**Background**
Growers with small, wet or steep fields cannot take a tractor onto them, and spraying with a knapsack is slow and exposes the worker. Contractors who serve them want an unmanned crop-spraying helicopter, flown by radio, that one crew can carry to the field, fill and fly all day. We expect to sell 100 a year.

**Goals**
- Carry 15 kg of spray liquid.
- Deliver at least 2 litres a minute at 3 bar, over a swath of 4 m.
- Fly for 20 minutes from full, and be ready again within minutes.
- Weigh 17 kg empty, so that two people lift it easily.
- If the power unit fails in flight, the pilot must still be able to steer and land.
- The operator can shut the power unit down by radio and at the machine.

**Constraints**
- Made ready for transport, it lies in a trailer bed 2.4 m long and 0.8 m wide.
- It lands on rough field edges. A tail-low landing must not bring the tail blades to the ground.
- It works outdoors from 0 to 40 °C, in dust and in its own spray mist, and is hosed down daily.
- Trim must not change noticeably as the liquid is used.
- Parts and outside work should cost no more than €6,000 a machine. Special tooling for the whole machine may cost €20,000, repaid in the first year.

**Maker**
We are a small builder of agricultural aircraft equipment. We have a machine shop, sheet-metal and welding bays, a joinery and an assembly hall. Within reach are foundries, forges, plastics and rubber moulders, composite shops, gear cutters, platers, printing bureaus and electronics assemblers, besides the usual stockists of model-aircraft and industrial parts.

**Design reasoning**

**What a full load asks**

1. **Rotor and power.** With 15 kg of liquid, fuel and an honest allowance for the machine I size for 36 kg, or 353 N. A rotor of 2,230 mm sweeps 3.9 m². The air then moves at √(353 / (2 × 1.225 × 3.9)) = 6.1 m/s, which takes 2.1 kW in the ideal case. Blade drag and losses bring this to about 3.7 kW at the mast, and 4.2 kW at the engine with tail rotor and gearing (estimates). A 1.8 m rotor would need 2.7 kW ideal and use up most of the reserve.

2. **Petrol, not batteries.** 4.2 kW for 20 minutes is 1.4 kWh, or 7.8 kg of cells at 180 Wh/kg, and they need charging after each flight. Petrol for the same time weighs about 1 kg and is poured in. I buy an 80 cc opposed twin that gives 4.8 kW steadily at 10,200 rpm. Two fuel tanks hold 1.6 litres.

**Keeping 15 kg of liquid on the mast**

3. **Two side tanks.** One tank 250 mm ahead of the mast would change trim by 15 × 9.81 × 0.25 = 37 N m as it empties. Two tanks centred 10 mm behind the mast change it by 1.5 N m. Each holds a little over 8 litres. Their outlets meet at a tee, so the levels can equalise. Each tank's sump stands in a hole in the tray, which stops sliding.

4. **An open frame.** Two 3 mm plates of 6061, 80 mm apart, carry everything. A body shell would add mass and hide what must be hosed down. Batteries, pump and front fuel tank sit on the nose against the weight of the tail.

**From 10,200 rpm to 1,300**

5. **Two stages.** One gear stage of 7.84:1 with a 17-tooth, module 2 pinion needs a wheel of about 270 mm, and its teeth would run at 18 m/s. Instead a 25 mm toothed belt (24 to 40 teeth) drives a layshaft, whose 17-tooth pinion drives an 80-tooth wheel at 11 m/s. The engine's 4.5 N m becomes 4.5 × 7.84 × 0.94 = 33 N m at the mast, against about 29 needed in the hover, tail rotor included.

6. **An acetal wheel on steel pinions.** It is light and quiet. At the peak layshaft torque of 9.3 N m the tooth force is 9.3 / 0.017 = 547 N, so a 20 mm face sees 547 / (20 × 2 × 0.44) = 31 MPa. The wheel makes 10⁷ turns in 128 hours, so its fatigue life when warm is to be worked out before release. Acetal grows when warm, so the wheel is cut with 0.3 mm of backlash.

7. **Landing without power.** Two sprag bearings in the large pulley let the rotor overrun a dead engine. Together they hold 18.6 N m against 9.3. The tail drive is taken from the main wheel, after the freewheel, so yaw control remains. A centrifugal clutch lets the engine idle with the rotor stopped.

**Holding and steering the blades**

8. **Head.** A blade pulls about 7.3 kN (estimate). A thrust bearing in each grip passes this to an M6 screw in the spindle's end: 7,300 / 20.1 = 363 MPa, before the grip's own pull, so the screw is class 12.9. Each start loads it anew, so preload and fatigue must still be worked out. The M8 blade bolt works in double shear at 7,300 / (2 × 50) = 73 MPa. The spindle lies in two rubber dampers.

9. **Blades of routed spruce.** Carbon blades would be lighter for their stiffness but need moulds and hand lay-up. Spruce comes off our own router. A brass strip in the leading edge brings the centre of mass forward against flutter.

10. **Pitch.** Three servos move the swashplate. A blade may resist with 4 N m (estimate), or 4 / 0.045 = 89 N at its link. Shared by three servos on 20 mm horns, two blades that resist alike ask 1.2 N m of each; they are rated at 1.5 and stall at 4.5. One blade alone, passing over a servo, asks about 1.9 for a moment.

**Driving a tail 1.4 m away**

11. **A shaft in the boom.** Holding 33 N m takes 33 / 1.41 = 23 N of tail thrust. A long belt would stretch and need tensioning through the boom, so I use an 8 mm aluminium tube between two mitre pairs. It turns at 6,120 rpm. With two intermediate supports it would whirl near 6,700 rpm, too close; with three the spans are 316 mm and the figure is about 11,900.

12. **Tail pitch.** Each blade resists with about 0.3 N m (estimate), so two links on 14 mm arms need 43 N. The servo gives 1.5 / 0.010 = 150 N at its horn, and the bellcrank passes on 150 × 27 / 35 = 116 N.

13. **Tail guard.** A bent tube reaches down to 145 mm above the ground line. Rocked back 8.1° on the skids' heels, the machine lands on it. The tail shaft, 1,223 mm from the heels, is then 1,223 × sin(22.1° − 8.1°) = 296 mm up, and the blades sweep 192 mm, so they are 104 mm clear. I allow for clods of 70 mm (estimate). One under the left heel alone, which also rolls the blades down, takes 17 mm of this, and a touch of 130 N, which bends the guard by 10 mm, takes 12; 75 mm are left for one under the blades. A guard that ended at 212 mm would leave 20 mm from the start. The price is that this one touches at 8° in a flare, not at 12°.

**Spray, wires and hoses**

14. **Spray line.** Six nozzles of 0.3 l/min on two booms and one of 0.4 under the belly give 2.2 l/min. The pump gives 2.5 at 3 bar. Hoses push into their fittings.

15. **Supply.** One pack feeds starter, pump and valve; another feeds the servos, each through its own fuse. Looms run inside the plates and enter the control box through sealing grommets. The throttle and receiver leads and the fuel line pass the transmission outside the plates.

16. **The crew's stop.** The crew carries a hand-held stop with a guarded button. Its own receiver, on the power board, cuts the ignition without the pilot's radio or the controller. A lost signal leaves the engine running, so the crew tries the stop at idle before each take-off.

**Making 100 a year**

- Thirteen kinds of nylon part would need about €50,000 of injection moulds at €4,000 each. They are printed from powder, which leaves the tooling money for the rotomoulded tanks and the rubber damper.
- Frame plates are laser-cut flat, with no bends.
- Decks, cases and the metal clamps are milled. The bearing seats of each deck are bored in one set-up, which holds the gear and belt centres.
- Shafts are turned; those with pinions are also hobbed, case-hardened on the teeth and ground on the journals.
- Tanks are HDPE with rounded corners and an even wall, and take the chemicals.
- Exposed aluminium frame parts are anodised, painted or powder-coated, but some, such as cross bars, lower deck, tank tray and bow clamps, are still bare in the model and need it too.
- Engine, servos, bearings, belt, pulleys, mitre gears, pump, valve, nozzles, autopilot, crew's stop and batteries are bought.

**Assembly and service**

1. Build engine, mount, shroud, fan and clutch; close the plates round them.
2. Fit the rear fuel tank and boom saddles.
3. Build up the transmission deck and tension its belt on the bench; lower it onto the crank's pilot, then tighten the engine mount.
4. Add mast and wheel, upper deck with servos, tray and landing gear.
5. Fit swashplate and head, then the complete tail.
6. Fit exhaust, nose equipment, spray system, control box and blades.

The tail's torque tube slides out with its supports. A rubber plug opens the front mitre pair for grease.

**Check against the brief**

- Payload 15 kg: met for room, as the tanks hold over 16 litres. Lifting it is to be flown: the estimate leaves 0.6 kW of engine power, but at 40 °C, in air 8% thinner, only about 4.8 × 0.92 − 4.2 = 0.2; if that won't climb, it needs a stronger engine.
- Flow: met by rating, 2.2 l/min at 3 bar.
- Swath 4 m: to be tested. The outer nozzles stand 1.14 m from the centre line, just beyond the rotor tip, so drift needs watching.
- 20 minutes: to be tested; at 0.7 kg/kWh, 1.18 kg of petrol lasts about 24.
- Ready again within minutes: to be tested; fuel and liquid are poured in, and no battery drives the rotor. The servo pack must be changed, though: three servos at 1.2 N m draw 3 × 2.3 × 1.2 / 1.5 = 5.5 A, so its 3.3 Ah last 36 minutes, not two flights. Spare packs are to be planned.
- Empty mass 17 kg: missed; my estimate is 19.4 kg. Steel transmission parts and wooden blades are part of the price. I see no cheap way to lose 2.4 kg, so I ask the buyer: will 9.7 kg for each of two carriers do?
- Steering without power: provided for; to be flown.
- Shutdown: met by radio; met by a switch on the control box only while the rotor stands. There is no rotor brake, so the blades coast. The switch lies under the rotor, so while that turns only radio is safe to use: the pilot's, or the crew's hand-held stop from outside both rotors. That the stop works from there every time, and that no stray signal trips it in flight, are to be tested. Shutdown at the machine under a turning rotor stays open: will the hand-held stop do for the buyer?
- Trailer: met; 2.11 m long and 0.55 m wide with main blades folded and booms off.
- Tail-low landing: not shown yet; 104 − 17 − 12 = 75 mm are left under the blades, hardly more than the 70 I guess for clods. These are to be measured, and the guard lengthened to suit. A taller clod can still reach the blades. A hard touch, which bends guard and boom further, and rough ground are to be tested.
- Trim: the liquid changes it by 1.5 N m fore and aft, but the front fuel tank, which empties first, by 0.6 × 9.81 × 0.455 = 2.7; whether the pilot notices is to be flown. Sideways, 1 kg more in one tank gives 9.81 × 0.13 = 1.3 N m, so even draining is to be tested.
- 0 to 40 °C, mist and washing: to be tested, above all the acetal wheel's life.
- Cost and tooling: not costed; both are to be priced before release, against €6,000 and €20,000. Printed nylon and routed blades serve them.

One more trade-off: a new belt means taking off control box, head, upper deck and mast, drawing back the tail boom and lifting out the lower deck.

**Next**

1. Try the tail guard on rough ground, and the crew's stop; release waits for both.
2. Get the buyer's answer on mass and on the stop; release waits for that too, drawing does not.
3. Work out the fatigue of the acetal wheel and the spindle's screws, and price parts and tooling; release waits for these as well.

design.py (build123d, millimetres) builds the pieces and their assembly, and ends with product, the parts list, where each made piece names the folder of its shop programs. Its other words: bodies: what moves as one, the first standing still; joins: how the copies of a body hold; joints: a tree, each at 0 in the pose drawn; loops: pins that close a linkage; couples: gears, screws, belts and cables; cables: drawn only; order: each copy with the way it comes from, and how far; show: about six seconds of the product at work; carries: the load of its use; yearly: how many are made in a year; spec: the ratings, loads, sizes and flows of such a product; drives: what moves each axis; tools: tool points with their payload; balances: it walks, flies, swims or balances. Part 1 of 5:

FILE: design.py
"""Unmanned crop-spraying helicopter: open plate frame, 80 cc twin, two side tanks, seven nozzles.
x forward, y left, z up; the mast stands at x = y = 0 and the skids lie on z = 0."""
import math
from contextlib import contextmanager
from functools import cache

from build123d import *


X, Y, Z = Vector(1, 0, 0), Vector(0, 1, 0), Vector(0, 0, 1)
BASE = (Align.CENTER, Align.CENTER, Align.MIN)
SIDES = (1, -1)


def sin(degrees):
    return math.sin(math.radians(degrees))


def cos(degrees):
    return math.cos(math.radians(degrees))


# ---------------------------------------------------------------- standard sizes
PITCH = {3: 0.5, 4: 0.7, 5: 0.8, 6: 1, 8: 1.25}  # ISO metric coarse
CLEAR = {3: 3.4, 4: 4.5, 5: 5.5, 6: 6.6}
CAP_HEAD = {3: (5.5, 2.5), 4: (7, 3), 5: (8.5, 4), 6: (10, 5), 8: (13, 6)}  # ISO 4762: head, key
LOCK_NUT = {3: (5.5, 2.4, 4), 4: (7, 3.2, 5), 5: (8, 4.7, 6.2), 8: (13, 6.8, 9.2)}  # ISO 10511: flats, metal, height
WASHER = {3: (3.2, 7, 0.5), 4: (4.3, 9, 0.8), 5: (5.3, 10, 1), 8: (8.4, 16, 1.6)}  # ISO 7089
BEARING = {"688": (8, 16, 5), "6800": (10, 19, 5), "6801": (12, 21, 5), "6000": (10, 26, 8), "6001": (12, 28, 8),
           "6002": (15, 32, 9), "6807": (35, 47, 7)}  # bore, outside, width
SEAT = {size: outside - 0.015 for size, (_, outside, _) in BEARING.items()}  # N7, for a pressed ring
DOWEL_TIGHT, DOWEL_FREE = 2.98, 3.05
BONDED = 0.03  # the play of a seat with retaining compound
THRUST = {"51100": (10, 24, 9), "F8-16": (8, 16, 5)}
CIRCLIP = {10: (9.6, 1.1, 1), 35: (33, 1.6, 1.5)}  # DIN 471: the groove's diameter and width, the ring's thickness
TAPPING_PILOT = 2.3  # for 2.9 screws in nylon

# ---------------------------------------------------------------- landing gear
SKID_D, SKID_WALL, TRACK = 20, 1.5, 530
SKID_TAIL_X = -275
SKID_PATH = [550, (180, 48), 95]  # straights, and bends as (degrees, radius)
BOW_X, BOW_CROWN, BOW_R, BOW_LEAN = (-225, 135), 250, 165, 12
BOW_COPE = 4  # the coped end stops this far from the skid's axis
BOW_LEG = (BOW_CROWN - SKID_D / 2 - BOW_R * (1 - sin(BOW_LEAN))) / cos(BOW_LEAN)
BOW_TOP = TRACK - 2 * (BOW_LEG * sin(BOW_LEAN) + BOW_R * cos(BOW_LEAN))
BOW_PATH = [BOW_LEG - BOW_COPE, (90 - BOW_LEAN, BOW_R), BOW_TOP, (90 - BOW_LEAN, BOW_R), BOW_LEG - BOW_COPE]
SPLIT = 0.5  # each half of a split clamp stops this short of the tube's axis
SADDLE_L, SADDLE_T, SADDLE_H, CAP_H, CAP_SCREW = 40, 14, 28, 14, 15
SADDLE_SCREWS = [(-7, 21), (7, 21)]

# ---------------------------------------------------------------- power train
MODULE, WHEEL_TEETH, PINION_TEETH, BACKLASH = 2, 80, 17, 0.1
WHEEL_BACKLASH = 0.3  # the acetal wheel takes up 0.22 of the play when it is 45 K warmer
LAYSHAFT_X = MODULE * (WHEEL_TEETH + PINION_TEETH) / 2
BELT_PITCH, BELT_TEETH, BELT_W, SMALL_PULLEY, LARGE_PULLEY, BELT_CENTRES = 5, 71, 25, 24, 40, 94  # 5M
CRANK_X = LAYSHAFT_X + BELT_CENTRES
BELT_Z, SMALL_PULLEY_W, LARGE_PULLEY_W, FREEWHEEL_W = 508, 30, 26, 10
IDLER_AT, IDLER_D, IDLER_W, IDLER_THROW = Vector(CRANK_X - 41, 24), 26, 27, 2  # on the back of the belt's slack run
ENGINE_Z, MOUNT_T = 413, 10  # the engine's mounting face
ENGINE_PILOT, ENGINE_BOLT_R, CYLINDER_Z, PORT_Z, PORT_BOLT = 36, 25, -48, -86, 20
STARTER_Z, STARTER_BOLT_R = -84, 26
MOUNT_ENDS, MOUNT_SCREW_X = (-76, 78), (-68, -54, 56, 70)
SHROUD_R, SHROUD_H, SHROUD_WALL, SHROUD_LID_T, DUCT_W, DUCT_REACH = 56, 29, 2, 1, 84, 118
SHROUD_SCREWS = [(x, y) for x in (-56, 56) for y in (-18, 18)]
FLYWHEEL_Z, FLYWHEEL_D, FLYWHEEL_RIM, FLYWHEEL_WEB, FLYWHEEL_BOLT_R = 430, 104, (12, 6), 2, 14  # with crank and clutch 6 kg cm2
FAN_Z, FAN_D, FAN_T, FAN_H, FAN_VANES, FAN_BOLT_R = FLYWHEEL_Z + FLYWHEEL_WEB, 100, 2, 19, 12, 45
CRANK_D, CRANK_PIN_Z, CLUTCH_Z = 15, 454.5, 464
CLUTCH_D, CLUTCH_T, CLUTCH_BOLT_R, CLUTCH_PILOT, CLUTCH_GAP = 58.8, 8, 15, 10, 0.15
BELL_Z, BELL_DEPTH, BELL_PIN_Z, CRANK_PILOT = 463, 11, 486, 7.98
LOWER_DECK_Z, LOWER_DECK_T, POST_H, UPPER_DECK_T, DECK_SKIN = 524, 10, 30, 11, 2
FLOOR_Z = LOWER_DECK_Z + LOWER_DECK_T  # floor, roof and top of the gear room
ROOF_Z = FLOOR_Z + POST_H
DECK_Z = ROOF_Z + UPPER_DECK_T
SHAFT_X = (-LAYSHAFT_X, LAYSHAFT_X, CRANK_X)
POSTS = [(x, y) for x in (-113, 90, 207) for y in (-30, 30)]
DECK_SCREW_X = (-90, -30, 40, 160)
WHEEL_Z, WHEEL_FACE, WHEEL_WEB, WHEEL_BOLT_R, WHEEL_BOLTS, WHEEL_PIN_Z = 550, 20, 8, 22, 6, 535
MAST_D, MAST_BORE, MAST_FOOT_Z, MAST_TOP_Z, FOOT_T, FOOT_SCREW_X = 15, 8, 437, 712, 12, (-14, 14)
MAST_SLIDE_D = 14.95  # above the upper bearing; plated, it has 0.04 of play in the swashplate's ball
MITRE_MODULE, MITRE_TEETH, MITRE_BACK, MITRE_FRONT, MITRE_PIN = 1.25, 20, 24, 7.5, 19  # from the apex
HOUSING_SCREWS, HOUSING_NOSE, HOUSING_SOCKET = [(-LAYSHAFT_X + s * 18, 0) for s in SIDES], 22, 42  # the front mitre pair's housing
GREASE_HOLE, SHAFT_HOLE = 4, 23

# ---------------------------------------------------------------- rotor head
ROTOR_R, HUB_Z = 1115, 722
AZIMUTH = -11 * 360 / WHEEL_TEETH  # where the first blade points
BLADE_PITCH = 5  # hovers with empty tanks at 1300 rpm; full ones take 7.4
HUB_CUBE, HUB_END, HUB_STEM, HUB_BOLT_Z, DAMPER_D, DAMPER_L = 30, 28, -42, -25, 22, 14
SPINDLE_D, SPINDLE_END = 10, 72
GRIP_D, GRIP_START, GRIP_SEAT, GRIP_ARM_FLAT = 36, 30, 54, 16
GRIP_FORK_D, GRIP_FORK, GRIP_END, GRIP_GAP, GRIP_FLAT = 40, 83, 118, 26.3, 18.5
BLADE_BOLT, ARM_SCREW_U, PITCH_ARM = 104, (40, 49), 45
BLADE_ROOT, ROOT_R, ROOT_PLATE_T, BUSH_D, BLADE_HOLE = 13, 20, 1.5, 12, 8.1  # a blade pulls 7.3 kN
ROOT_BOLTS = [(x, s * y) for x, y in ((132, 8), (158, 6)) for s in SIDES]
ROOT_PLAY, GLUE_LINE = 0.1, 0.1  # of a blade's bush in its fork; under each root plate, drawn shut
STRIP, STRIP_L, STRIP_AT = 6, 820, Vector(260, -17.5, 0)  # the balance strip in the leading edge
# span, nose, tail, thickness, and whether the section is an oval
BLADE_SECTIONS = [(83, -19.5, 19.5, 30, True), (165, -20, 21, 26, True), (250, -25, 65, 12.6, False),
                  (ROTOR_R - 30, -25, 65, 12.6, False), (ROTOR_R, -14, 62, 9, False)]
SWASH_Z, SWASH_R, SWASH_UPPER_R, SWASH_RISE, SWASH_TRAVEL = 630, 32.5, 35, 13, 12
BALL_D, BALL_HALF, BALL_LINK_L = 7, 4, 15  # M3 swivel ball link
DRIVER_PIVOT, DRIVER_ARM, EYE_LINK, EYE_W, FORK_W = (19, -36), 30, 36, 5, 12
SERVO_Z, HORN, SHORT_HORN, HORN_FACE = 593, 20, 10, 18
SERVO_MID, SERVO_WINDOW, SERVO_NOTCH = -10.1, (41, 20.5), 4  # standard 40 x 20 servo; the notch passes its lead
SERVO_HOLES = [(x, y) for x in (-24.75, 24.75) for y in (-5, 5)]
BRACKET_T, BRACKET_SCREW = 8, 15
SERVO_REACH = HORN_FACE + BALL_HALF
# each swash servo: its ball's bearing from the nose, the way its shaft points, the way its horn points
SWASH_SERVOS = {"left": (60, -X, -Y), "right": (-60, -X, Y), "rear": (180, X, -Y)}
SWASH_BALLS = [0] + [bearing for bearing, _, _ in SWASH_SERVOS.values()]  # the first takes the fixed scissor
STAY_PIVOT, STAY_SCREW = Vector(SWASH_R + DRIVER_ARM, 0, SWASH_Z - EYE_LINK), 8.5
DOME_X, STUB_AT = -139, (-74, -24)

# ---------------------------------------------------------------- tail
BOOM_D, BOOM_WALL, BOOM_Z, TAIL_X = 38, 1, 460, -1410
BOOM_FRONT = -LAYSHAFT_X - MITRE_BACK
BOOM_SPAN, PLUG_FLANGE = BOOM_FRONT - TAIL_X - MITRE_BACK, 3  # over the flanges of both plugs
BOOM_L = BOOM_SPAN - 2 * PLUG_FLANGE
BOOM_CLAMP_X, BOOM_CLAMP_T, BOOM_CLAMP_DROP, BOOM_CAP_H, BOOM_CAP_SCREW, BOOM_SADDLE_Z = (-265, -167), 12, 36, 25, 27.5, (-31, -19)
PLUG_L, PLUG_SCREW, SUPPORTS = 20, 10, 3
TAIL_SHAFT_D, TUBE_D, TUBE_OVER = 8, 7.95, 15
BAND_W, BAND_WALL, BAND_LUG, BAND_REACH, BOOM_LEAD = 14, 3, 6, 8, 17
STRUT_BAND_X, LEAD_BAND_X, GUARD_X, SERVO_BAND_X = -817, -869, -1055, -1220
GUARD_D, GUARD_WALL, GUARD_DROP, GUARD_SOCKET = 14, 1.5, 28.5, 30
GUARD_PATH = [60, (62, 36), 270, (-107, 42), 22]
STRUT_D, STRUT_FOOT, STRUT_EYE_T, STRUT_NECK, STRUT_SOCKET = 12, (-255, 307), 5, 18, 22
CASE_HALF, CASE_BLOCK, CASE_SOCKET, CASE_ROOM, CASE_SEAT, COVER_BOLT_R = 21.5, 40, 54, 30, 14.5, 18.2
TAIL_R, TAIL_Y, TAIL_PITCH = 190, -82, 8  # rocked back on the skids' heels, the guard lands while the blades are 104 clear
TAIL_GRIP_D, TAIL_GRIP_START, TAIL_GRIP_SEAT, TAIL_STUB, TAIL_FORK, TAIL_GRIP_END, TAIL_GAP = 22, 8.5, 20.5, 31, 37, 56, 16.3
TAIL_BOLT, TAIL_HOLE, TAIL_FLAT, TAIL_BALL_U = 49, 4.1, 10, 17
TAIL_ROOT, TAIL_ROOT_R, TAIL_PLATE_T, TAIL_BUSH_D = 14, 11, 1, 6  # a blade pulls 0.8 kN, and 1.3 with its grip
TAIL_SECTIONS = [(37, -10.5, 10.5, 26, True), (62, -10.5, 10.5, 26, True), (90, -11, 29, 4.5, False),
                 (TAIL_R - 8, -11, 29, 4.5, False), (TAIL_R, -8, 28, 3.6, False)]
TAIL_ARM = TAIL_FLAT + BALL_HALF
YOKE_V, YOKE_Z, YOKE_T, YOKE_BOSS = TAIL_ARM * cos(TAIL_PITCH), TAIL_ARM * sin(TAIL_PITCH) + EYE_LINK, 7, 1.5
RING_W, RING_PINS = 2 * BEARING["6800"][2], 7  # over its two bearings, and from their outer face to the fork's pins
RING_Y = TAIL_Y + YOKE_Z + YOKE_T / 2 + YOKE_BOSS + RING_PINS
CRANK_PIVOT, CRANK_BALL, CRANK_T, CRANK_HUB, EAR_T = Vector(35, RING_Y), Vector(2, -27, -4), 8, 16, 4.5  # the bellcrank
RING_FLAT, FORK_PIN_L, FORK_PIN_IN = 14, 8, 3
TAIL_SERVO, MOUNT_TAB_SCREWS = Vector(-1312, -27, 424), [(32, s * 17) for s in SIDES]

# ---------------------------------------------------------------- frame
GAP, PLATE_T, PLATE_Z, BAR, BAR_SCREW = 80, 3, 263, 10, 25
SIDE = GAP / 2 + PLATE_T
TRAY_T, TRAY_ENDS, TRAY_HALF, TRAY_LIP, TRAY_BEND = 1.5, (-138, 112), 203, 18, 2
TRAY_BAR_X, NOSE_BAR_X, NOSE_Z = (-100, 80), (320, 388), 352
CRADLE_BARS = [STRUT_FOOT, (-175, STRUT_FOOT[1])]
HANGER_BAR, VALVE_BAR = (-170, 272), (228, 272)
THROTTLE_AT, THROTTLE_SERVO = Vector(58, 14, -51), Vector(286, GAP / 2, 383)  # the first on the engine
IGNITION_AT, IGNITION_HOLES = (122, 360), 25
BOX_AT, BOX_SIZE, BOX_WALL, BOX_SCREW = Vector(-252, 0, BOOM_Z + BOOM_CAP_H), (120, 100, 48), 2, 14
BOARD_SIZE, BOARD_T, BOARD_Z = (100, 88), 1.6, 8
BOARD_HOLES = [(x, y) for x in (-45, 45) for y in (-39, 39)]
LID_SCREWS = [(x, y) for x in (-55, 55) for y in (-45, 45)]
GROMMET_Y, GROMMET_Z, SWITCH_Y, STOP_AT = 20, 30, -16, (-24, -8)  # the last on the board
CLIP_OFF, CLIP_FOOT, CLIP_T, DECK_CLIP_X, PLATE_CLIP = 9, 13, 1.5, (-60, -18), (125, 302)  # the looms' clips
LINE_SCREW_Z, LINE_CLIP_X = 456, (132, 246)  # fuel line and leads pass the transmission outside the plates
LINE_CLIP_W, LINE_CLIP_T, LINE_CLIP_LEGS, LINE_CLIP_REACH = 10, 1.2, 2.6, 8  # the reach: from the line's side to the screw
LOOM_R, PACK_LEAD, LEAD = 5, 5, 3  # a loom: six leads round a pack's
SOCKETS = {"7.4 V pack": (34, 22), "12 V pack": (34, -20), "autopilot": (16, 8), "satellite": (20, -2), "receiver": (22, -12), "Hall": (9, -12),
           **{f"{name} servo": (20 - 13 * k, 21) for k, name in enumerate(("left", "rear", "throttle", "right", "tail"))},
           **{name: (24 - 13 * k, -37) for k, name in enumerate(("pump", "valve", "starter", "ignition", "kill switch"))}}  # on the board
PACK, PACK_BOX_AT = (106, 25, 35), Vector(346, SIDE, 301)

# ---------------------------------------------------------------- exhaust, fuel and spray
MUFFLER_D, MUFFLER_WALL, MUFFLER_Y, MUFFLER_Z, MUFFLER_ENDS = 60, 1, 57, 200, (-350, 15)
CONE = [(0, 0), (13, 0), (29, 70), (29, 78)]  # inside radius and height
CONE_L = CONE[-1][1] + MUFFLER_WALL
HEADER_D, HEADER_R, FLANGE_T, PORT_GASKET_T = 20, 45, 4, 1
INLET_L, INLET_IN, COUPLER, COUPLER_GAP, HANGER_HOLE = 25, 5, (26, 40), 4, 66
COUPLER_X = MUFFLER_ENDS[1] + CONE_L + INLET_L - INLET_IN + COUPLER_GAP / 2
HEADER_PATH = [ENGINE_Z + PORT_Z - PORT_GASKET_T - MUFFLER_Z - HEADER_R, (90, HEADER_R), CRANK_X - HEADER_R - COUPLER_X - COUPLER_GAP / 2]
TANK_L, TANK_W, TANK_H, TANK_WALL, TANK_TAPER, TANK_X, TANK_Y = 240, 150, 272, 2.5, 8, -10, 130
TANK_R, TANK_SHOULDER, TANK_END_R, NECK_D, NECK_H, NECK_Y, NECK_HOLE, OUTLET_D = 30, 45, 28, 46, 22, 3, 42, 16
SUMP_D, SUMP_H, SUMP_PLAY = 58, 12, 2.5  # it stands in a hole of the tray and keeps the tank from sliding
STRAP_X, STRAP_W, STRAP_T = 50, 10, 1
BOTTLE_X, BOTTLE_D, BOTTLE_H, FUEL_WALL, STOPPER_D, HOLDER_Z, HOLDER_H = 455, 88, 160, 2, 20, 436, 18
HOLDER_SCREWS = [(70, -12), (70, 12)]
REAR_TANK, REAR_TANK_X, CRADLE_FLOOR, CRADLE_PLAY, TANK_PAD = (130, 73, 102), -215, 7, 0.5, (10, 50, 4.5)
SPRAY_D, SPRAY_L, LEG_CLAMP_AT, SPRAY_OFF = 16, 985, 100, (22, 24)
NOZZLE_FIRST, NOZZLE_STEP, NOZZLES, NOZZLE_BOSS, NOZZLE_TEE, NOZZLE_HALF = 220, 345, 3, 14, 31, 32
HOSE_D, HOSE_WALL, HOSE_IN = 12, 2, 14
PUMP_Z, PUMP_IN_X, PUMP_OUT_X, PUMP_PORT_Z, TEE_Z, TEE_HALF = NOSE_Z - BAR, 378, 356, 276, 248, 24
VALVE_AT, VALVE_TOP, VALVE_FOOT, VALVE_HALF, VALVE_SCREW = Vector(198, 0, 142), 30, -44, 28, 10
RECEIVER_X = 360


# ---------------------------------------------------------------- features
def facing(point, way=Z, across=None):
    """A place at point whose z axis points along way."""
    return Location(Plane(Vector(point), x_dir=across, z_dir=way))


def round_about(radius, count, first=0):
    return [(radius * cos(first + k * 360 / count), radius * sin(first + k * 360 / count)) for k in range(count)]


def rounded(points, radii, closed):
    """A wire through points, each corner rounded by its radius."""
    edges, corners = [], []
    for k, (p, r) in enumerate(zip(points, radii)):
        if not r or not closed and k in (0, len(points) - 1):
            corners.append((p, None, p))
            continue
        a, b = (points[k - 1] - p).normalized(), (points[(k + 1) % len(points)] - p).normalized()
        half = a.get_angle(b) / 2
        reach = r * cos(half) / sin(half)
        corners.append((p + a * reach, p + (a + b).normalized() * (r / sin(half) - r), p + b * reach))
    for k, (start, middle, end) in enumerate(corners):
        if middle is not None:
            edges.append(Edge.make_three_point_arc(start, middle, end))
        if (closed or k < len(corners) - 1) and (corners[(k + 1) % len(corners)][0] - end).length > 1e-6:
            edges.append(Edge.make_line(end, corners[(k + 1) % len(corners)][0]))
    return Wire(edges)


def outline(corners, radius=0, plane=Plane.XY):
    """A face from corners (x, y) or (x, y, own radius); it looks along the plane's normal."""
    if sum(a[0] * b[1] - b[0] * a[1] for a, b in zip(corners, [*corners[1:], corners[0]])) < 0:
        corners = corners[::-1]
    return plane * Face(rounded([Vector(c[0], c[1]) for c in corners], [c[2] if len(c) > 2 else radius for c in corners], True))


def window(x0, x1, y0, y1, radius=0, plane=Plane.XY):
    return outline([(x0, y0), (x1, y0), (x1, y1), (x0, y1)], radius, plane)


def both_sides(half):
    """Corners on the +x side, with their mirror images."""
    return [*half, *[(-c[0], *c[1:]) for c in half[::-1]]]


def edged(profile):
    """A lathe profile of (diameter, z) or (diameter, z, chamfer), with the chamfers drawn out. It starts and ends on a face."""
    points = []
    for k, (d, z, *chamfered) in enumerate(profile):
        if not chamfered:
            points.append((d, z))
            continue
        c = chamfered[0]  # negative in a bore
        for other in (k - 1, k + 1):
            if 0 <= other < len(profile):
                way = Vector((profile[other][0] - d) / 2, profile[other][1] - z).normalized() * abs(c)
                points.append((d + 2 * way.X, z + way.Y))
            else:
                points.append((d - 2 * c, z))
    return points


def turning(outside, inside=None):
    """Half the section of a turned piece, to revolve about z."""
    outer = edged(outside)
    inner = edged(inside) if inside else [(0, outer[0][1]), (0, outer[-1][1])]
    points = [(d / 2, z) for d, z in outer + inner[::-1]]
    return outline([p for p, q in zip(points, points[1:] + points[:1]) if p != q], plane=Plane.XZ)


def sleeve(outside, bore, length, chamfer=0.3):
    return [(outside, 0, chamfer), (outside, length, chamfer)], [(bore, 0), (bore, length)]


def rod(d, start, end, mode=Mode.ADD):
    start, end = Vector(start), Vector(end)
    add(Solid.make_cylinder(d / 2, (end - start).length, Plane(start, z_dir=end - start)), mode=mode)


def block(xs, ys, zs, mode=Mode.ADD):
    add(Solid.make_box(abs(xs[1] - xs[0]), abs(ys[1] - ys[0]), abs(zs[1] - zs[0]), Plane((min(xs), min(ys), min(zs)))), mode=mode)


def drill(d, depth, points, way=Z):
    """Holes from points on a face that looks along way."""
    add([Solid.make_cylinder(d / 2, depth, Plane(Vector(p), z_dir=-way)) for p in points], mode=Mode.SUBTRACT)


def tap(d, depth, points, way=Z):
    """Blind tapped holes: the thread, three pitches of core hole and the drill's point."""
    core, floor = d - PITCH[d], depth + 3 * PITCH[d]
    hole = Solid.revolve(turning([(0, -floor - 0.18 * core), (core, -floor), (core, -depth), (d, -depth), (d, 0)]), 360, Axis.Z)
    add([facing(p, way) * hole for p in points], mode=Mode.SUBTRACT)


def seat(d, depth, points, way=Z, lead=0.5):
    """Bearing seats with a lead-in."""
    hole = Solid.revolve(turning([(d, -depth), (d, -lead), (d + 2 * lead, 0)]), 360, Axis.Z)
    add([facing(p, way) * hole for p in points], mode=Mode.SUBTRACT)


def annulus(d, wall, plane=Plane.XY):
    return Face(Wire.make_circle(d / 2, plane), [Wire.make_circle(d / 2 - wall, plane)])


def groove(d, z, width):
    """A groove of diameter d round the z axis, from z upward."""
    add(Solid.revolve(turning(*[[(size, z), (size, z + width)] for size in (d + 4, d)]), 360, Axis.Z), mode=Mode.SUBTRACT)


def servo_window(play=0, radius=0):
    """The case passes through it, and the lead through the notch at either end."""
    x, y, n = SERVO_WINDOW[0] / 2 + play, SERVO_WINDOW[1] / 2 + play, SERVO_NOTCH
    return outline(both_sides([(x, -y, radius), (x, -n / 2), (x + n, -n / 2, 1.9), (x + n, n / 2, 1.9), (x, n / 2), (x, y, radius)]))


def bent(path):
    """The centre line of a bent tube: from the origin along +x; a positive bend turns toward +y."""
    edges, at, way = [], Vector(), X
    for item in path:
        if isinstance(item, tuple):
            angle, radius = item
            arm = way.rotate(Axis.Z, -math.copysign(90, angle)) * radius
            points = [at - arm + arm.rotate(Axis.Z, angle * f) for f in (0, 0.5, 1)]
            edges.append(Edge.make_three_point_arc(*points))
            at, way = points[-1], way.rotate(Axis.Z, angle)
        else:
            edges.append(Edge.make_line(at, at + way * item))
            at += way * item
    return Wire(edges)


def involute_wheel(teeth, z, backlash=BACKLASH):
    """Spur teeth of 20 degrees, one of them on +x."""
    pitch = MODULE * teeth / 2
    base, root, tip = pitch * cos(20), pitch - 1.25 * MODULE, pitch + MODULE

    def half_angle(r):
        roll = math.acos(min(base / r, 1))
        return 90 / teeth + math.degrees(math.tan(math.radians(20)) - math.tan(roll) + roll - backlash / 2 / pitch) - 20

    low = max(base, root + 0.4 * MODULE)
    flank = [(r, half_angle(r)) for r in (low + (tip - low) * k / 5 for k in range(6))]
    foot = (root, flank[0][1] + math.degrees(0.2 * MODULE / root))
    edges = []
    for k in range(teeth):
        def point(r, angle):
            return Vector(r * cos(k * 360 / teeth + angle), r * sin(k * 360 / teeth + angle), z)

        rising, falling = ([point(r, side * a) for r, a in [foot, *flank]] for side in (-1, 1))
        edges += [Edge.make_line(*rising[:2]), Edge.make_spline(rising[1:]), Edge.make_three_point_arc(rising[-1], point(tip, 0), falling[-1]),
                  Edge.make_spline(falling[:0:-1]), Edge.make_line(falling[1], falling[0]),
                  Edge.make_three_point_arc(falling[0], point(root, 180 / teeth), point(root, 360 / teeth - foot[1]))]
    return Face(Wire(edges))


def aerofoil(span, nose, tail, thickness, oval):
    """A blade's section: NACA four-digit with a blunt trailing edge, or the oval of its root."""
    upper = []
    for k in range(13):
        s = (1 - cos(k * 15)) / 2
        naca = 5 * (0.2969 * s ** 0.5 - 0.126 * s - 0.3516 * s ** 2 + 0.2843 * s ** 3 - 0.1036 * s ** 4)
        upper.append((nose + s * (tail - nose), thickness * (sin(k * 15) / 2 if oval else naca) + 0.5 * s))
    points = [Vector(span, y, z) for y, z in upper[::-1]] + [Vector(span, y, -z) for y, z in upper[1:]]
    return Wire([Edge.make_spline(points, parameters=list(range(25))), Edge.make_line(points[-1], points[0])])


def clamp_band(bore, width, screw, turn=0):
    """A slit ring about z with two lugs, which point along x turned by turn."""
    place = Rot(0, 0, turn)
    reach = bore / 2 + BAND_REACH
    with BuildPart() as band:
        Cylinder(bore / 2 + BAND_WALL, width)
        extrude(window(0, reach + 5.5, -width / 2, width / 2, 3, Plane.XZ), BAND_LUG, both=True)
        Cylinder(bore / 2, width, mode=Mode.SUBTRACT)
        block((0, reach + 6), (-0.75, 0.75), (-width, width), Mode.SUBTRACT)
        drill(CLEAR[screw], 2 * BAND_LUG, [(reach, BAND_LUG, 0)], Y)
    return place * band.part


# ================================================================ made pieces
# ---------------------------------------------------------------- landing gear
def make_skid():
    with BuildPart() as skid:
        sweep(annulus(SKID_D, SKID_WALL, Plane.YZ), bent(SKID_PATH))
    return skid.part


BOW_COPES = [Vector(-BOW_COPE, 0), Vector(-BOW_COPE, 0) + Vector(sin(BOW_LEAN), cos(BOW_LEAN)) * TRACK]


def make_bow():
    with BuildPart() as bow:
        sweep(annulus(SKID_D, SKID_WALL, Plane.YZ), bent(BOW_PATH))
        drill(SKID_D, 2 * SKID_D, [p + Z * SKID_D for p in BOW_COPES])
    return bow.part


def make_bow_saddle():
    with BuildPart() as saddle:
        extrude(outline(both_sides([(SADDLE_L / 2, SPLIT), (SADDLE_L / 2, 18, 2), (12, SADDLE_H, 3)])), SADDLE_T)
        drill(SKID_D, SADDLE_T, [(0, 0, SADDLE_T)])
        drill(4, SADDLE_T, [(x, y, SADDLE_T) for x, y in SADDLE_SCREWS])
        tap(4, 11.5, [(s * CAP_SCREW, SPLIT, SADDLE_T / 2) for s in SIDES], -Y)
    return saddle.part


def make_bow_cap():
    with BuildPart() as cap:
        extrude(outline(both_sides([(SADDLE_L / 2, -CAP_H, 1), (SADDLE_L / 2, -SPLIT)])), SADDLE_T)
        drill(SKID_D, SADDLE_T, [(0, 0, SADDLE_T)])
        drill(CLEAR[4], CAP_H, [(s * CAP_SCREW, -CAP_H, SADDLE_T / 2) for s in SIDES], -Y)
    return cap.part


# ---------------------------------------------------------------- frame
BARS = ([(x, PLATE_Z + BAR / 2) for x in TRAY_BAR_X] + [(x, NOSE_Z - BAR / 2) for x in NOSE_BAR_X]
        + CRADLE_BARS + [HANGER_BAR, VALVE_BAR])
MOUNT_SCREWS = [(CRANK_X + x, ENGINE_Z + MOUNT_T / 2) for x in MOUNT_SCREW_X]
FOOT_SCREWS = [(x, MAST_FOOT_Z - FOOT_T / 2) for x in FOOT_SCREW_X]
DECK_SCREWS = [(x, LOWER_DECK_Z + LOWER_DECK_T / 2) for x in DECK_SCREW_X]
BOW_SCREWS = [(bow + x, BOW_CROWN + z) for bow in BOW_X for x, z in SADDLE_SCREWS]
BOOM_SCREWS = [(x, BOOM_Z + z) for x in BOOM_CLAMP_X for z in BOOM_SADDLE_Z]
PLATE_TOP = FLOOR_Z + 1
PLATE_OUTLINE = [(-245, PLATE_Z), (250, PLATE_Z), (365, 336, 20), (398, 336), (398, NOSE_Z), (308, NOSE_Z), (308, 402), (272, 440, 30),
                 (232, PLATE_TOP), (-185, PLATE_TOP), (-185, BOX_AT.Z, 2), (-277, BOX_AT.Z), (-277, 418), (-226, 392, 12), (-226, 335, 12), (-265, 318),
                 (-265, 298)]
PLATE_WINDOWS = [
    [(146, 316), (236, 316), (236, 458), (146, 458)],  # cylinders and air ducts
    [(140, 472), (238, 472), (219, 518), (140, 518)], [(-100, 441), (-7, 441), (-7, 518), (-100, 518)], [(7, 441), (120, 441), (120, 518), (7, 518)],
    [(-106, 278), (-11, 278), (-106, 397)], [(-2, 290), (-2, 421), (-106, 421)], [(12, 290), (12, 421), (110, 421)], [(21, 278), (110, 278), (110, 397)],
    [(-210, 318), (-119, 318), (-119, 388), (-210, 388)], [(-252, 422), (-212, 402), (-178, 402), (-178, 471), (-252, 471)],
    [(-172, 494), (-112, 494), (-112, 522), (-172, 522)], [(-156, 402), (-138, 402), (-112, 422), (-112, 481), (-156, 481)],
    [(-160, 278), (-119, 278), (-119, 305), (-160, 305)], [(-238, 284), (-182, 284), (-182, 299), (-238, 299)],
    [(154, 279), (217, 279), (217, 303), (154, 303)], [(250, 280), (335, 334), (250, 334)]]


def make_side_plate():
    servo = Vector(THROTTLE_SERVO.X + SERVO_MID, THROTTLE_SERVO.Z)
    with BuildPart() as plate:
        extrude(outline(PLATE_OUTLINE, 5), PLATE_T)
        extrude([outline(corners, 7) for corners in PLATE_WINDOWS], PLATE_T, mode=Mode.SUBTRACT)
        extrude(Pos(servo) * servo_window(), PLATE_T, mode=Mode.SUBTRACT)
        drill(CLEAR[4], PLATE_T, [(x, LINE_SCREW_Z) for x in LINE_CLIP_X], -Z)
        drill(CLEAR[4], PLATE_T, BARS + MOUNT_SCREWS + FOOT_SCREWS + DECK_SCREWS + BOW_SCREWS + BOOM_SCREWS, -Z)
        drill(CLEAR[3], PLATE_T, [servo + Vector(p) for p in SERVO_HOLES] + [(IGNITION_AT[0], IGNITION_AT[1] + s * IGNITION_HOLES) for s in SIDES], -Z)
        drill(CLEAR[3], PLATE_T, [Vector(PLATE_CLIP) + Y * CLIP_FOOT], -Z)
    return plate.part


def make_cross_bar():
    with BuildPart() as bar:
        Box(BAR, GAP, BAR)
        for s in SIDES:
            tap(4, 9.2, [(0, s * GAP / 2, 0)], Y * s)
        drill(4, BAR, [(0, s * BAR_SCREW, BAR / 2) for s in SIDES])
    return bar.part


STRAP_SLOT_Y = TANK_Y - TANK_W / 2 - STRAP_T / 2
TRAY_WINDOWS = [(-82, -62, 66, 186), (62, 82, 66, 186), (-38, 38, 48, 91), (-38, 38, 169, 190)]  # a tank's ends bear near the lips


def tray_cut_outs():
    """Windows, holes for the tanks' sumps and the strap slots of the tank tray."""
    faces = []
    for s in SIDES:
        faces += [window(TANK_X + x0, TANK_X + x1, s * y0, s * y1, 8) for x0, x1, y0, y1 in TRAY_WINDOWS]
        faces.append(Face(Wire.make_circle((SUMP_D + SUMP_PLAY) / 2, Plane((TANK_X, s * TANK_Y, 0)))))
        faces += [window(TANK_X + x - 6, TANK_X + x + 6, s * (STRAP_SLOT_Y - 1.5), s * (STRAP_SLOT_Y + 1.5), 1) for x in (-STRAP_X, STRAP_X)]
    return faces + [window(-88, -48, -30, 30, 8), window(28, 68, -30, 30, 8)]


TRAY_HOLES = [(x, s * BAR_SCREW) for x in TRAY_BAR_X for s in SIDES]


def make_tank_tray():
    (rear, front), t, r = TRAY_ENDS, TRAY_T, TRAY_BEND
    channel = [(rear, -TRAY_LIP), (rear + t, -TRAY_LIP), (rear + t, -t, r), (front - t, -t, r), (front - t, -TRAY_LIP), (front, -TRAY_LIP),
               (front, 0, r + t), (rear, 0, r + t)]
    with BuildPart() as tray:
        extrude(outline(channel, plane=Plane.XZ), TRAY_HALF, both=True)
        extrude(tray_cut_outs(), -t, mode=Mode.SUBTRACT)
        drill(CLEAR[4], t, TRAY_HOLES)
    return tray.part


def make_nose_tray():
    with BuildPart() as tray:
        extrude(outline([(311, -SIDE, 3), (BOTTLE_X + 58, -SIDE, 25), (BOTTLE_X + 58, SIDE, 25), (311, SIDE, 3)]), PLATE_T)
        extrude(window(329, 379, -33, 33, 8), PLATE_T, mode=Mode.SUBTRACT)
        drill(50, PLATE_T, [(BOTTLE_X, 0)], -Z)
        drill(CLEAR[4], PLATE_T, [(x, s * BAR_SCREW) for x in NOSE_BAR_X for s in SIDES], -Z)
    return tray.part


def make_engine_mount():
    rear, front = MOUNT_ENDS
    half = [(rear, GAP / 2, 2), (-46, GAP / 2, 1), (-36, 33, 8), (36, 33, 8), (46, GAP / 2, 1), (front, GAP / 2, 2)]
    with BuildPart() as mount:
        extrude(outline(half + [(x, -y, r) for x, y, r in half[::-1]]), MOUNT_T)
        seat(ENGINE_PILOT, MOUNT_T, [(0, 0)], -Z)
        bolts = [(*p, MOUNT_T) for p in round_about(ENGINE_BOLT_R, 4, 45)]
        drill(CLEAR[5], MOUNT_T, bolts)
        drill(10, 5.5, bolts)
        extrude([window(s * 33, s * 49, -22, 22, 6) for s in SIDES], MOUNT_T, mode=Mode.SUBTRACT)
        drill(4, MOUNT_T, SHROUD_SCREWS + HOLDER_SCREWS, -Z)
        for s in SIDES:
            tap(4, 10, [(x, s * GAP / 2, MOUNT_T / 2) for x in MOUNT_SCREW_X], Y * s)
    return mount.part


def make_mast_foot():
    with BuildPart() as foot:
        extrude(window(-20, 20, -GAP / 2, GAP / 2, 2), -FOOT_T)
        seat(SEAT["6001"], BEARING["6001"][2], [(0, 0)])
        drill(SHAFT_HOLE, FOOT_T, [(0, 0)])
        extrude([window(-8, 8, s * 20, s * 35, 5.5) for s in SIDES], -FOOT_T, mode=Mode.SUBTRACT)
        for s in SIDES:
            tap(4, 10, [(x, s * GAP / 2, -FOOT_T / 2) for x in FOOT_SCREW_X], Y * s)
    return foot.part


POST_SPIGOT = (8, 2)


def make_lower_deck():
    t = LOWER_DECK_T
    with BuildPart() as deck:
        extrude(window(-122, 218, -GAP / 2, GAP / 2, 5), -t)
        seat(SEAT["6001"], BEARING["6001"][2], [(x, 0) for x in SHAFT_X])
        drill(SHAFT_HOLE, t, [(x, 0) for x in SHAFT_X])
        extrude([window(-72, 76, -26, 26, 10), window(118, 170, -26, 14, 10)], -t, mode=Mode.SUBTRACT)
        drill(5, t, POSTS + [IDLER_AT + X * IDLER_THROW])
        drill(CLEAR[3], t, HOUSING_SCREWS)
        drill(3, t, [(x, s * (GROMMET_Y + CLIP_FOOT)) for x in DECK_CLIP_X for s in SIDES])
        drill(POST_SPIGOT[0], POST_SPIGOT[1] + 0.3, POSTS)
        for s in SIDES:
            tap(4, 10, [(x, s * GAP / 2, -t / 2) for x in DECK_SCREW_X], Y * s)
    return deck.part


def swash_servo(name):
    """A swash servo's ball on the swashplate, its origin, and the middle of its bracket's foot."""
    bearing_deg, shaft, horn = SWASH_SERVOS[name]
    ball = Vector(SWASH_R * cos(bearing_deg), SWASH_R * sin(bearing_deg), SWASH_Z)
    origin = Vector(ball.X, ball.Y, SERVO_Z) - horn * HORN - shaft * SERVO_REACH
    return ball, origin, origin - horn * SERVO_MID - shaft * BRACKET_T / 2 + Z * (DECK_Z - SERVO_Z)


BRACKET_HOLES = [(foot.X, foot.Y + s * BRACKET_SCREW) for foot in (swash_servo(name)[2] for name in SWASH_SERVOS) for s in SIDES]


def make_upper_deck():
    t, rib = UPPER_DECK_T, UPPER_DECK_T - DECK_SKIN
    half = [(-160, 18, 10), (-122, 41, 20), (-30, 60, 40), (270, 60, 6)]
    with BuildSketch() as bays:  # between two rails, round a boss for each bearing
        add([window(x0, x1, -31, 31) for x0, x1 in ((-106, -7), (7, 83), (103, 200))])
        with Locations(*[(x, 0) for x in (0, *SHAFT_X)]):
            Circle(20, mode=Mode.SUBTRACT)
        fillet(bays.vertices().filter_by(lambda v: abs(v.Y) > 1), 5.2)
    with BuildPart() as deck:
        extrude(outline(half + [(x, -y, r) for x, y, r in half[::-1]], plane=Plane.XY.offset(rib)), DECK_SKIN)
        extrude(window(-121, 215, -37, 37, 8), rib)
        extrude(bays.sketch, rib, mode=Mode.SUBTRACT)
        seat(SEAT["6001"], BEARING["6001"][2], [(x, 0) for x in SHAFT_X], -Z)
        drill(SHAFT_HOLE, t, [(x, 0) for x in SHAFT_X], -Z)  # a drift or a puller reaches the inner rings
        seat(SEAT["6002"], BEARING["6002"][2], [(0, 0)], -Z)
        drill(26, t, [(0, 0)], -Z)
        drill(CLEAR[5], t, POSTS, -Z)
        drill(POST_SPIGOT[0], POST_SPIGOT[1] + 0.3, POSTS, -Z)
        drill(CLEAR[4], t, BRACKET_HOLES + [(DOME_X, 0), STUB_AT], -Z)
        drill(CLEAR[3], t, [(STAY_PIVOT.X + s * STAY_SCREW, 0) for s in SIDES], -Z)
    return deck.part


DECK_POST = ([(7.96, -POST_SPIGOT[1], 0.3), (7.96, 0), (12, 0), (12, POST_H), (7.96, POST_H), (7.96, POST_H + POST_SPIGOT[1], 0.3)],
             [(5.3, -POST_SPIGOT[1]), (5.3, POST_H + POST_SPIGOT[1])])


def turned(profile):
    with BuildPart() as piece:
        revolve(turning(*profile), Axis.Z)
    return piece.part


def make_deck_post():
    return turned(DECK_POST)


def make_boom_saddle():
    t = BOOM_CLAMP_T
    with BuildPart() as saddle:
        extrude(window(-GAP / 2, GAP / 2, -BOOM_CLAMP_DROP, -SPLIT), t / 2, both=True)
        drill(BOOM_D, t, [(0, 0, t / 2)])
        extrude(window(-22, 22, -32, -23, 4), t / 2, both=True, mode=Mode.SUBTRACT)
        tap(4, 10.2, [(s * BOOM_CAP_SCREW, -SPLIT, 0) for s in SIDES], Y)
        for s in SIDES:
            tap(4, 10, [(s * GAP / 2, z, 0) for z in BOOM_SADDLE_Z], X * s)
    return saddle.part


BOOM_CAP_EAR = 10.5


def make_boom_cap():
    t = BOOM_CLAMP_T
    with BuildPart() as cap:
        extrude(outline(both_sides([(33, SPLIT), (33, BOOM_CAP_EAR, 1), (20, BOOM_CAP_EAR, 3.5), (20, BOOM_CAP_H, 2)])), t / 2, both=True)
        drill(BOOM_D, t, [(0, 0, t / 2)])
        drill(CLEAR[4], BOOM_CAP_EAR, [(s * BOOM_CAP_SCREW, BOOM_CAP_EAR, 0) for s in SIDES], Y)
        tap(3, 7, [(s * BOX_SCREW, BOOM_CAP_H, 0) for s in SIDES], Y)
    return cap.part


# ---------------------------------------------------------------- cooling and clutch
def shroud_plan(inset):
    with BuildSketch() as plan:
        Circle(SHROUD_R - inset)
        RectangleRounded(DUCT_W - 2 * inset, 2 * (DUCT_REACH - inset), 24 - inset)
        if not inset:
            with Locations(*SHROUD_SCREWS):
                Circle(4.8)
    return plan.sketch


def make_shroud():
    w = SHROUD_WALL
    with BuildPart() as shroud:
        extrude(shroud_plan(0), SHROUD_H)
        extrude(shroud_plan(0), -42)  # skirts beside the cylinders
        block((-70, 70), (-SIDE - 2, SIDE + 2), (-50, 0), Mode.SUBTRACT)
        block((-DUCT_W / 2 + w + 1, DUCT_W / 2 - w - 1), (-130, 130), (-50, -18), Mode.SUBTRACT)
        extrude(shroud_plan(w), 50, both=True, mode=Mode.SUBTRACT)
        with BuildSketch():  # the floor under the fan
            Circle(SHROUD_R - 1)
            Circle(35, mode=Mode.SUBTRACT)
        extrude(amount=w)
        with Locations(*SHROUD_SCREWS):
            Cylinder(4.8, SHROUD_H, align=BASE)
        drill(CLEAR[4], SHROUD_H, SHROUD_SCREWS, -Z)
    return shroud.part


def make_shroud_lid():
    with BuildPart() as lid:
        extrude(shroud_plan(0), SHROUD_LID_T)
        drill(72, SHROUD_LID_T, [(0, 0)], -Z)
        drill(CLEAR[4], SHROUD_LID_T, SHROUD_SCREWS, -Z)
    return lid.part


FAN_HUB_D, FAN_BORE, FAN_HUB_L, FLYWHEEL_BORE = 42, 36, CLUTCH_Z - FLYWHEEL_Z, 20
FAN_SCREWS, FLYWHEEL_SCREWS = round_about(FAN_BOLT_R, 3, 18), round_about(FLYWHEEL_BOLT_R, 4)
RIM_FOOT, RIM_BORE = FLYWHEEL_WEB - FLYWHEEL_RIM[1], FLYWHEEL_D - 2 * FLYWHEEL_RIM[0]
FLYWHEEL = ([(FLYWHEEL_D, RIM_FOOT, 0.5), (FLYWHEEL_D, FLYWHEEL_WEB, 0.5)],
            [(RIM_BORE, RIM_FOOT, -0.5), (RIM_BORE, 0), (FLYWHEEL_BORE + 0.02, 0), (FLYWHEEL_BORE + 0.02, FLYWHEEL_WEB, -0.4)])


def make_flywheel():  # at 2800 rpm it stores twice the 13 J that compression takes
    with BuildPart() as wheel:
        revolve(turning(*FLYWHEEL), Axis.Z)
        drill(CLEAR[4], FLYWHEEL_WEB, FLYWHEEL_SCREWS, -Z)
        drill(3, FLYWHEEL_RIM[1], [(*p, FLYWHEEL_WEB) for p in FAN_SCREWS])
    return wheel.part


def make_fan():
    with BuildPart() as fan:
        Cylinder(FAN_D / 2, FAN_T, align=BASE)
        with BuildSketch():
            with PolarLocations(39, FAN_VANES):
                Rectangle(20, 2, rotation=30)
        extrude(amount=FAN_H)
        drill(FAN_BORE + 0.4, FAN_T, [(0, 0)], -Z)
        drill(CLEAR[3], FAN_T, FAN_SCREWS, -Z)
    return fan.part


FAN_HUB = ([(FLYWHEEL_BORE, 0, 0.3), (FLYWHEEL_BORE, FLYWHEEL_WEB), (FAN_BORE, FLYWHEEL_WEB, 0.3), (FAN_BORE, 19), (FAN_HUB_D, 19, 0.5), (FAN_HUB_D, FAN_HUB_L, 0.5)],
           [(CRANK_D, 0, -0.5), (CRANK_D, FAN_HUB_L, -0.5)])
MAGNET_WAY = [Vector(cos(a), sin(a)) for a in (135, 315)]
MAGNET_Z = 456


def make_fan_hub():
    pin = Vector(cos(45), sin(45))
    with BuildPart() as hub:
        revolve(turning(*FAN_HUB), Axis.Z)
        tap(5, 9.5, [(*p, FAN_HUB_L) for p in round_about(CLUTCH_BOLT_R, 2)])
        tap(4, 11.5, [(*p, FLYWHEEL_WEB) for p in FLYWHEEL_SCREWS], -Z)
        drill(4, FAN_HUB_D, [pin * FAN_HUB_D / 2 + Z * (CRANK_PIN_Z - FLYWHEEL_Z)], pin)
        for way in MAGNET_WAY:
            drill(4.1, 2.2, [way * FAN_HUB_D / 2 + Z * (MAGNET_Z - FLYWHEEL_Z)], way)
    return hub.part


def make_clutch():
    """Two leading shoes on 3 mm necks; they cross the gap at 3800 rpm (290 MPa) and hold 20 N m at 10200."""
    with BuildPart() as clutch:
        Cylinder(CLUTCH_D / 2, CLUTCH_T, align=BASE)
        extrude([window(s * 20.4, -s * 35, s * 7.5, s * 10.9) for s in SIDES], CLUTCH_T, mode=Mode.SUBTRACT)
        drill(8, CLUTCH_T, [(s * 20.4, s * 9.2) for s in SIDES], -Z)
        drill(CLUTCH_PILOT, CLUTCH_T, [(0, 0)], -Z)
        drill(CLEAR[5], CLUTCH_T, round_about(CLUTCH_BOLT_R, 2), -Z)
        drill(9.5, CLUTCH_T / 2, [(*p, CLUTCH_T) for p in round_about(CLUTCH_BOLT_R, 2)])
    return clutch.part


BELL_H, BELL_HUB_D, BELL_TOP, BELL_SEAT = BELT_Z - SMALL_PULLEY_W / 2 - BELL_Z, 24, BELL_DEPTH + 2.5, BELL_DEPTH + BEARING["688"][2]
BELL = ([(65, 0, 0.3), (65, BELL_TOP, 1), (BELL_HUB_D, BELL_TOP), (BELL_HUB_D, BELL_H, 0.5)],
        [(62, 0, -0.3), (62, BELL_DEPTH), (SEAT["688"], BELL_DEPTH, -0.3), (SEAT["688"], BELL_SEAT), (12, BELL_SEAT), (12, BELL_H, -0.5)])
LINING = ([(61.95, 0), (61.95, BELL_DEPTH, 0.5)], [(CLUTCH_D + 2 * CLUTCH_GAP, 0, -0.5), (CLUTCH_D + 2 * CLUTCH_GAP, BELL_DEPTH)])


def make_clutch_bell():
    """A bearing in its hub runs on the crank's pilot and keeps the lining true to the shoes."""
    with BuildPart() as bell:
        revolve(turning(*BELL), Axis.Z)
        drill(4, BELL_HUB_D, [(BELL_HUB_D / 2, 0, BELL_PIN_Z - BELL_Z)], X)
        drill(12, BELL_TOP - BELL_DEPTH, [(*p, BELL_TOP) for p in round_about(21, 6, 30)])
    return bell.part


def make_clutch_lining():
    return turned(LINING)


# ---------------------------------------------------------------- gearing: the shafts have z = 0 on the lower deck
JOURNAL, COLLAR = 12, 16.5
SHAFT_TOP = [(COLLAR, POST_H), (JOURNAL, POST_H), (JOURNAL, POST_H + BEARING["6001"][2], 0.5)]
PINION_D = MODULE * (PINION_TEETH + 2)
PINION_Z = WHEEL_Z - FLOOR_Z
LAYSHAFT_FACE, TAKEOFF_FACE = WHEEL_FACE + 2, 14
CLUTCH_SHAFT = [(JOURNAL, BELL_Z + BELL_SEAT + 0.5 - FLOOR_Z, 0.5), (JOURNAL, 0), (COLLAR, 0), *SHAFT_TOP]


def pinion_blank(face):
    low, high = PINION_Z - face / 2, PINION_Z + face / 2
    return [(JOURNAL, 0), (COLLAR, 0), (COLLAR, low - 1), (COLLAR + 2, low), (PINION_D, low), (PINION_D, high), (COLLAR + 2, high), (COLLAR, high + 1), *SHAFT_TOP]


LAYSHAFT_END = BELT_Z - FREEWHEEL_W + 0.2 - FLOOR_Z
FREEWHEEL_SEAT = 12.01  # the two inner rings hold 26 N m by their fit and 20 by the end screw; the belt brings 9.3
LAYSHAFT = [(FREEWHEEL_SEAT, LAYSHAFT_END, 0.5), (FREEWHEEL_SEAT, 0), *pinion_blank(LAYSHAFT_FACE)[1:]]
TAKEOFF_APEX = BOOM_Z - FLOOR_Z
TAKEOFF = [(TAIL_SHAFT_D, TAKEOFF_APEX + 9, 0.5), (TAIL_SHAFT_D, TAKEOFF_APEX + MITRE_BACK), (11.5, TAKEOFF_APEX + MITRE_BACK), (11.5, -10),
           (JOURNAL, -9), *pinion_blank(TAKEOFF_FACE)]


def pinion_shaft(profile, face):
    with BuildPart() as shaft:
        revolve(turning([p for p in profile if p[0] != PINION_D]), Axis.Z)
        extrude(involute_wheel(PINION_TEETH, PINION_Z - face / 2), face, Z)
    return shaft.part


def make_clutch_shaft():
    with BuildPart() as shaft:
        revolve(turning(CLUTCH_SHAFT), Axis.Z)
        drill(4, JOURNAL, [(JOURNAL / 2, 0, z - FLOOR_Z) for z in (BELT_Z, BELL_PIN_Z)], X)
    return shaft.part


def make_layshaft():
    with BuildPart() as shaft:
        add(pinion_shaft(LAYSHAFT, LAYSHAFT_FACE))
        tap(6, 11, [(0, 0, LAYSHAFT_END)], -Z)
    return shaft.part


def make_takeoff_shaft():
    with BuildPart() as shaft:
        add(pinion_shaft(TAKEOFF, TAKEOFF_FACE))
        drill(2.5, TAIL_SHAFT_D, [(TAIL_SHAFT_D / 2, 0, TAKEOFF_APEX + MITRE_PIN)], X)
    return shaft.part


PULLEY_SPACER_L = FLOOR_Z - BEARING["6001"][2] - BELT_Z - FREEWHEEL_W
PULLEY_SPACER = sleeve(COLLAR, 12.1, PULLEY_SPACER_L)
END_WASHER_T = 2.5
END_WASHER = sleeve(15, 6.2, END_WASHER_T)


def make_pulley_spacer():
    return turned(PULLEY_SPACER)


def make_end_washer():
    return turned(END_WASHER)


IDLER_BEARING = BEARING["6801"]
IDLER_FOOT = BELT_Z - IDLER_W / 2 - LOWER_DECK_Z
STUD_END, STUD_FLATS = IDLER_FOOT - 6, 16
IDLER_STUD = [(18, STUD_END, 0.3), (18, IDLER_FOOT - 1), (14.5, IDLER_FOOT - 1), (14.5, IDLER_FOOT), (IDLER_BEARING[0], IDLER_FOOT), (IDLER_BEARING[0], 0, 0.3)]

IDLER = ([(IDLER_D, 0, 0.5), (IDLER_D, IDLER_W, 0.5)],
         [(SEAT["6801"], 0, -0.3), (SEAT["6801"], IDLER_BEARING[2]), (19, IDLER_BEARING[2]), (19, IDLER_W - IDLER_BEARING[2]),
          (SEAT["6801"], IDLER_W - IDLER_BEARING[2]), (SEAT["6801"], IDLER_W, -0.3)])


def make_idler():
    return turned(IDLER)


def make_idler_stud():
    """An eccentric: turned by its flats about its screw, it takes up or lets out 1.4 of belt, and the screw clamps it to the deck."""
    with BuildPart() as stud:
        revolve(turning(IDLER_STUD), Axis.Z)
        for s in SIDES:
            block((-10, 10), (s * STUD_FLATS / 2, s * 10), (STUD_END, IDLER_FOOT), Mode.SUBTRACT)
        drill(5.3, -STUD_END, [(IDLER_THROW, 0)])
    return stud.part


WHEEL_BORE, WHEEL_RIM, WHEEL_WINDOW = 28, 140, 30
WHEEL = ([(MODULE * (WHEEL_TEETH + 2) - 0.1, s * WHEEL_FACE / 2) for s in (-1, 1)],
         [(WHEEL_RIM, -WHEEL_FACE / 2), (WHEEL_RIM, -WHEEL_WEB / 2), (WHEEL_BORE, -WHEEL_WEB / 2, -0.5), (WHEEL_BORE, WHEEL_WEB / 2, -0.5),
          (WHEEL_RIM, WHEEL_WEB / 2), (WHEEL_RIM, WHEEL_FACE / 2)])


def make_main_gear():
    with BuildPart() as gear:
        revolve(turning(*WHEEL), Axis.Z)
        extrude(involute_wheel(WHEEL_TEETH, -WHEEL_FACE, WHEEL_BACKLASH), 2 * WHEEL_FACE, Z, mode=Mode.INTERSECT)
        drill(CLEAR[4], WHEEL_WEB, [(*p, WHEEL_WEB / 2) for p in round_about(WHEEL_BOLT_R, WHEEL_BOLTS)])
        drill(WHEEL_WINDOW, WHEEL_WEB, [(*p, WHEEL_WEB / 2) for p in round_about(50, 6, 30)])
    return gear.part


GEAR_FLANGE = WHEEL_WEB / 2 + 7.5
GEAR_HUB = ([(WHEEL_BORE - 0.04, -21, 0.5), (WHEEL_BORE - 0.04, WHEEL_WEB / 2), (55, WHEEL_WEB / 2, 0.3), (55, GEAR_FLANGE, 0.5), (20, GEAR_FLANGE),
             (20, ROOF_Z - WHEEL_Z)], [(MAST_D + 0.02, -21, -0.5), (MAST_D + 0.02, ROOF_Z - WHEEL_Z, -0.5)])


def make_gear_hub():
    with BuildPart() as hub:
        revolve(turning(*GEAR_HUB), Axis.Z)
        drill(4, GEAR_FLANGE - WHEEL_WEB / 2, [(*p, GEAR_FLANGE) for p in round_about(WHEEL_BOLT_R, WHEEL_BOLTS)])
        drill(5, WHEEL_BORE, [(WHEEL_BORE / 2, 0, WHEEL_PIN_Z - WHEEL_Z)], X)
    return hub.part


MAST_L = MAST_TOP_Z - MAST_FOOT_Z
MAST_SEAT_END = ROOF_Z + BEARING["6002"][2] + 1 - MAST_FOOT_Z
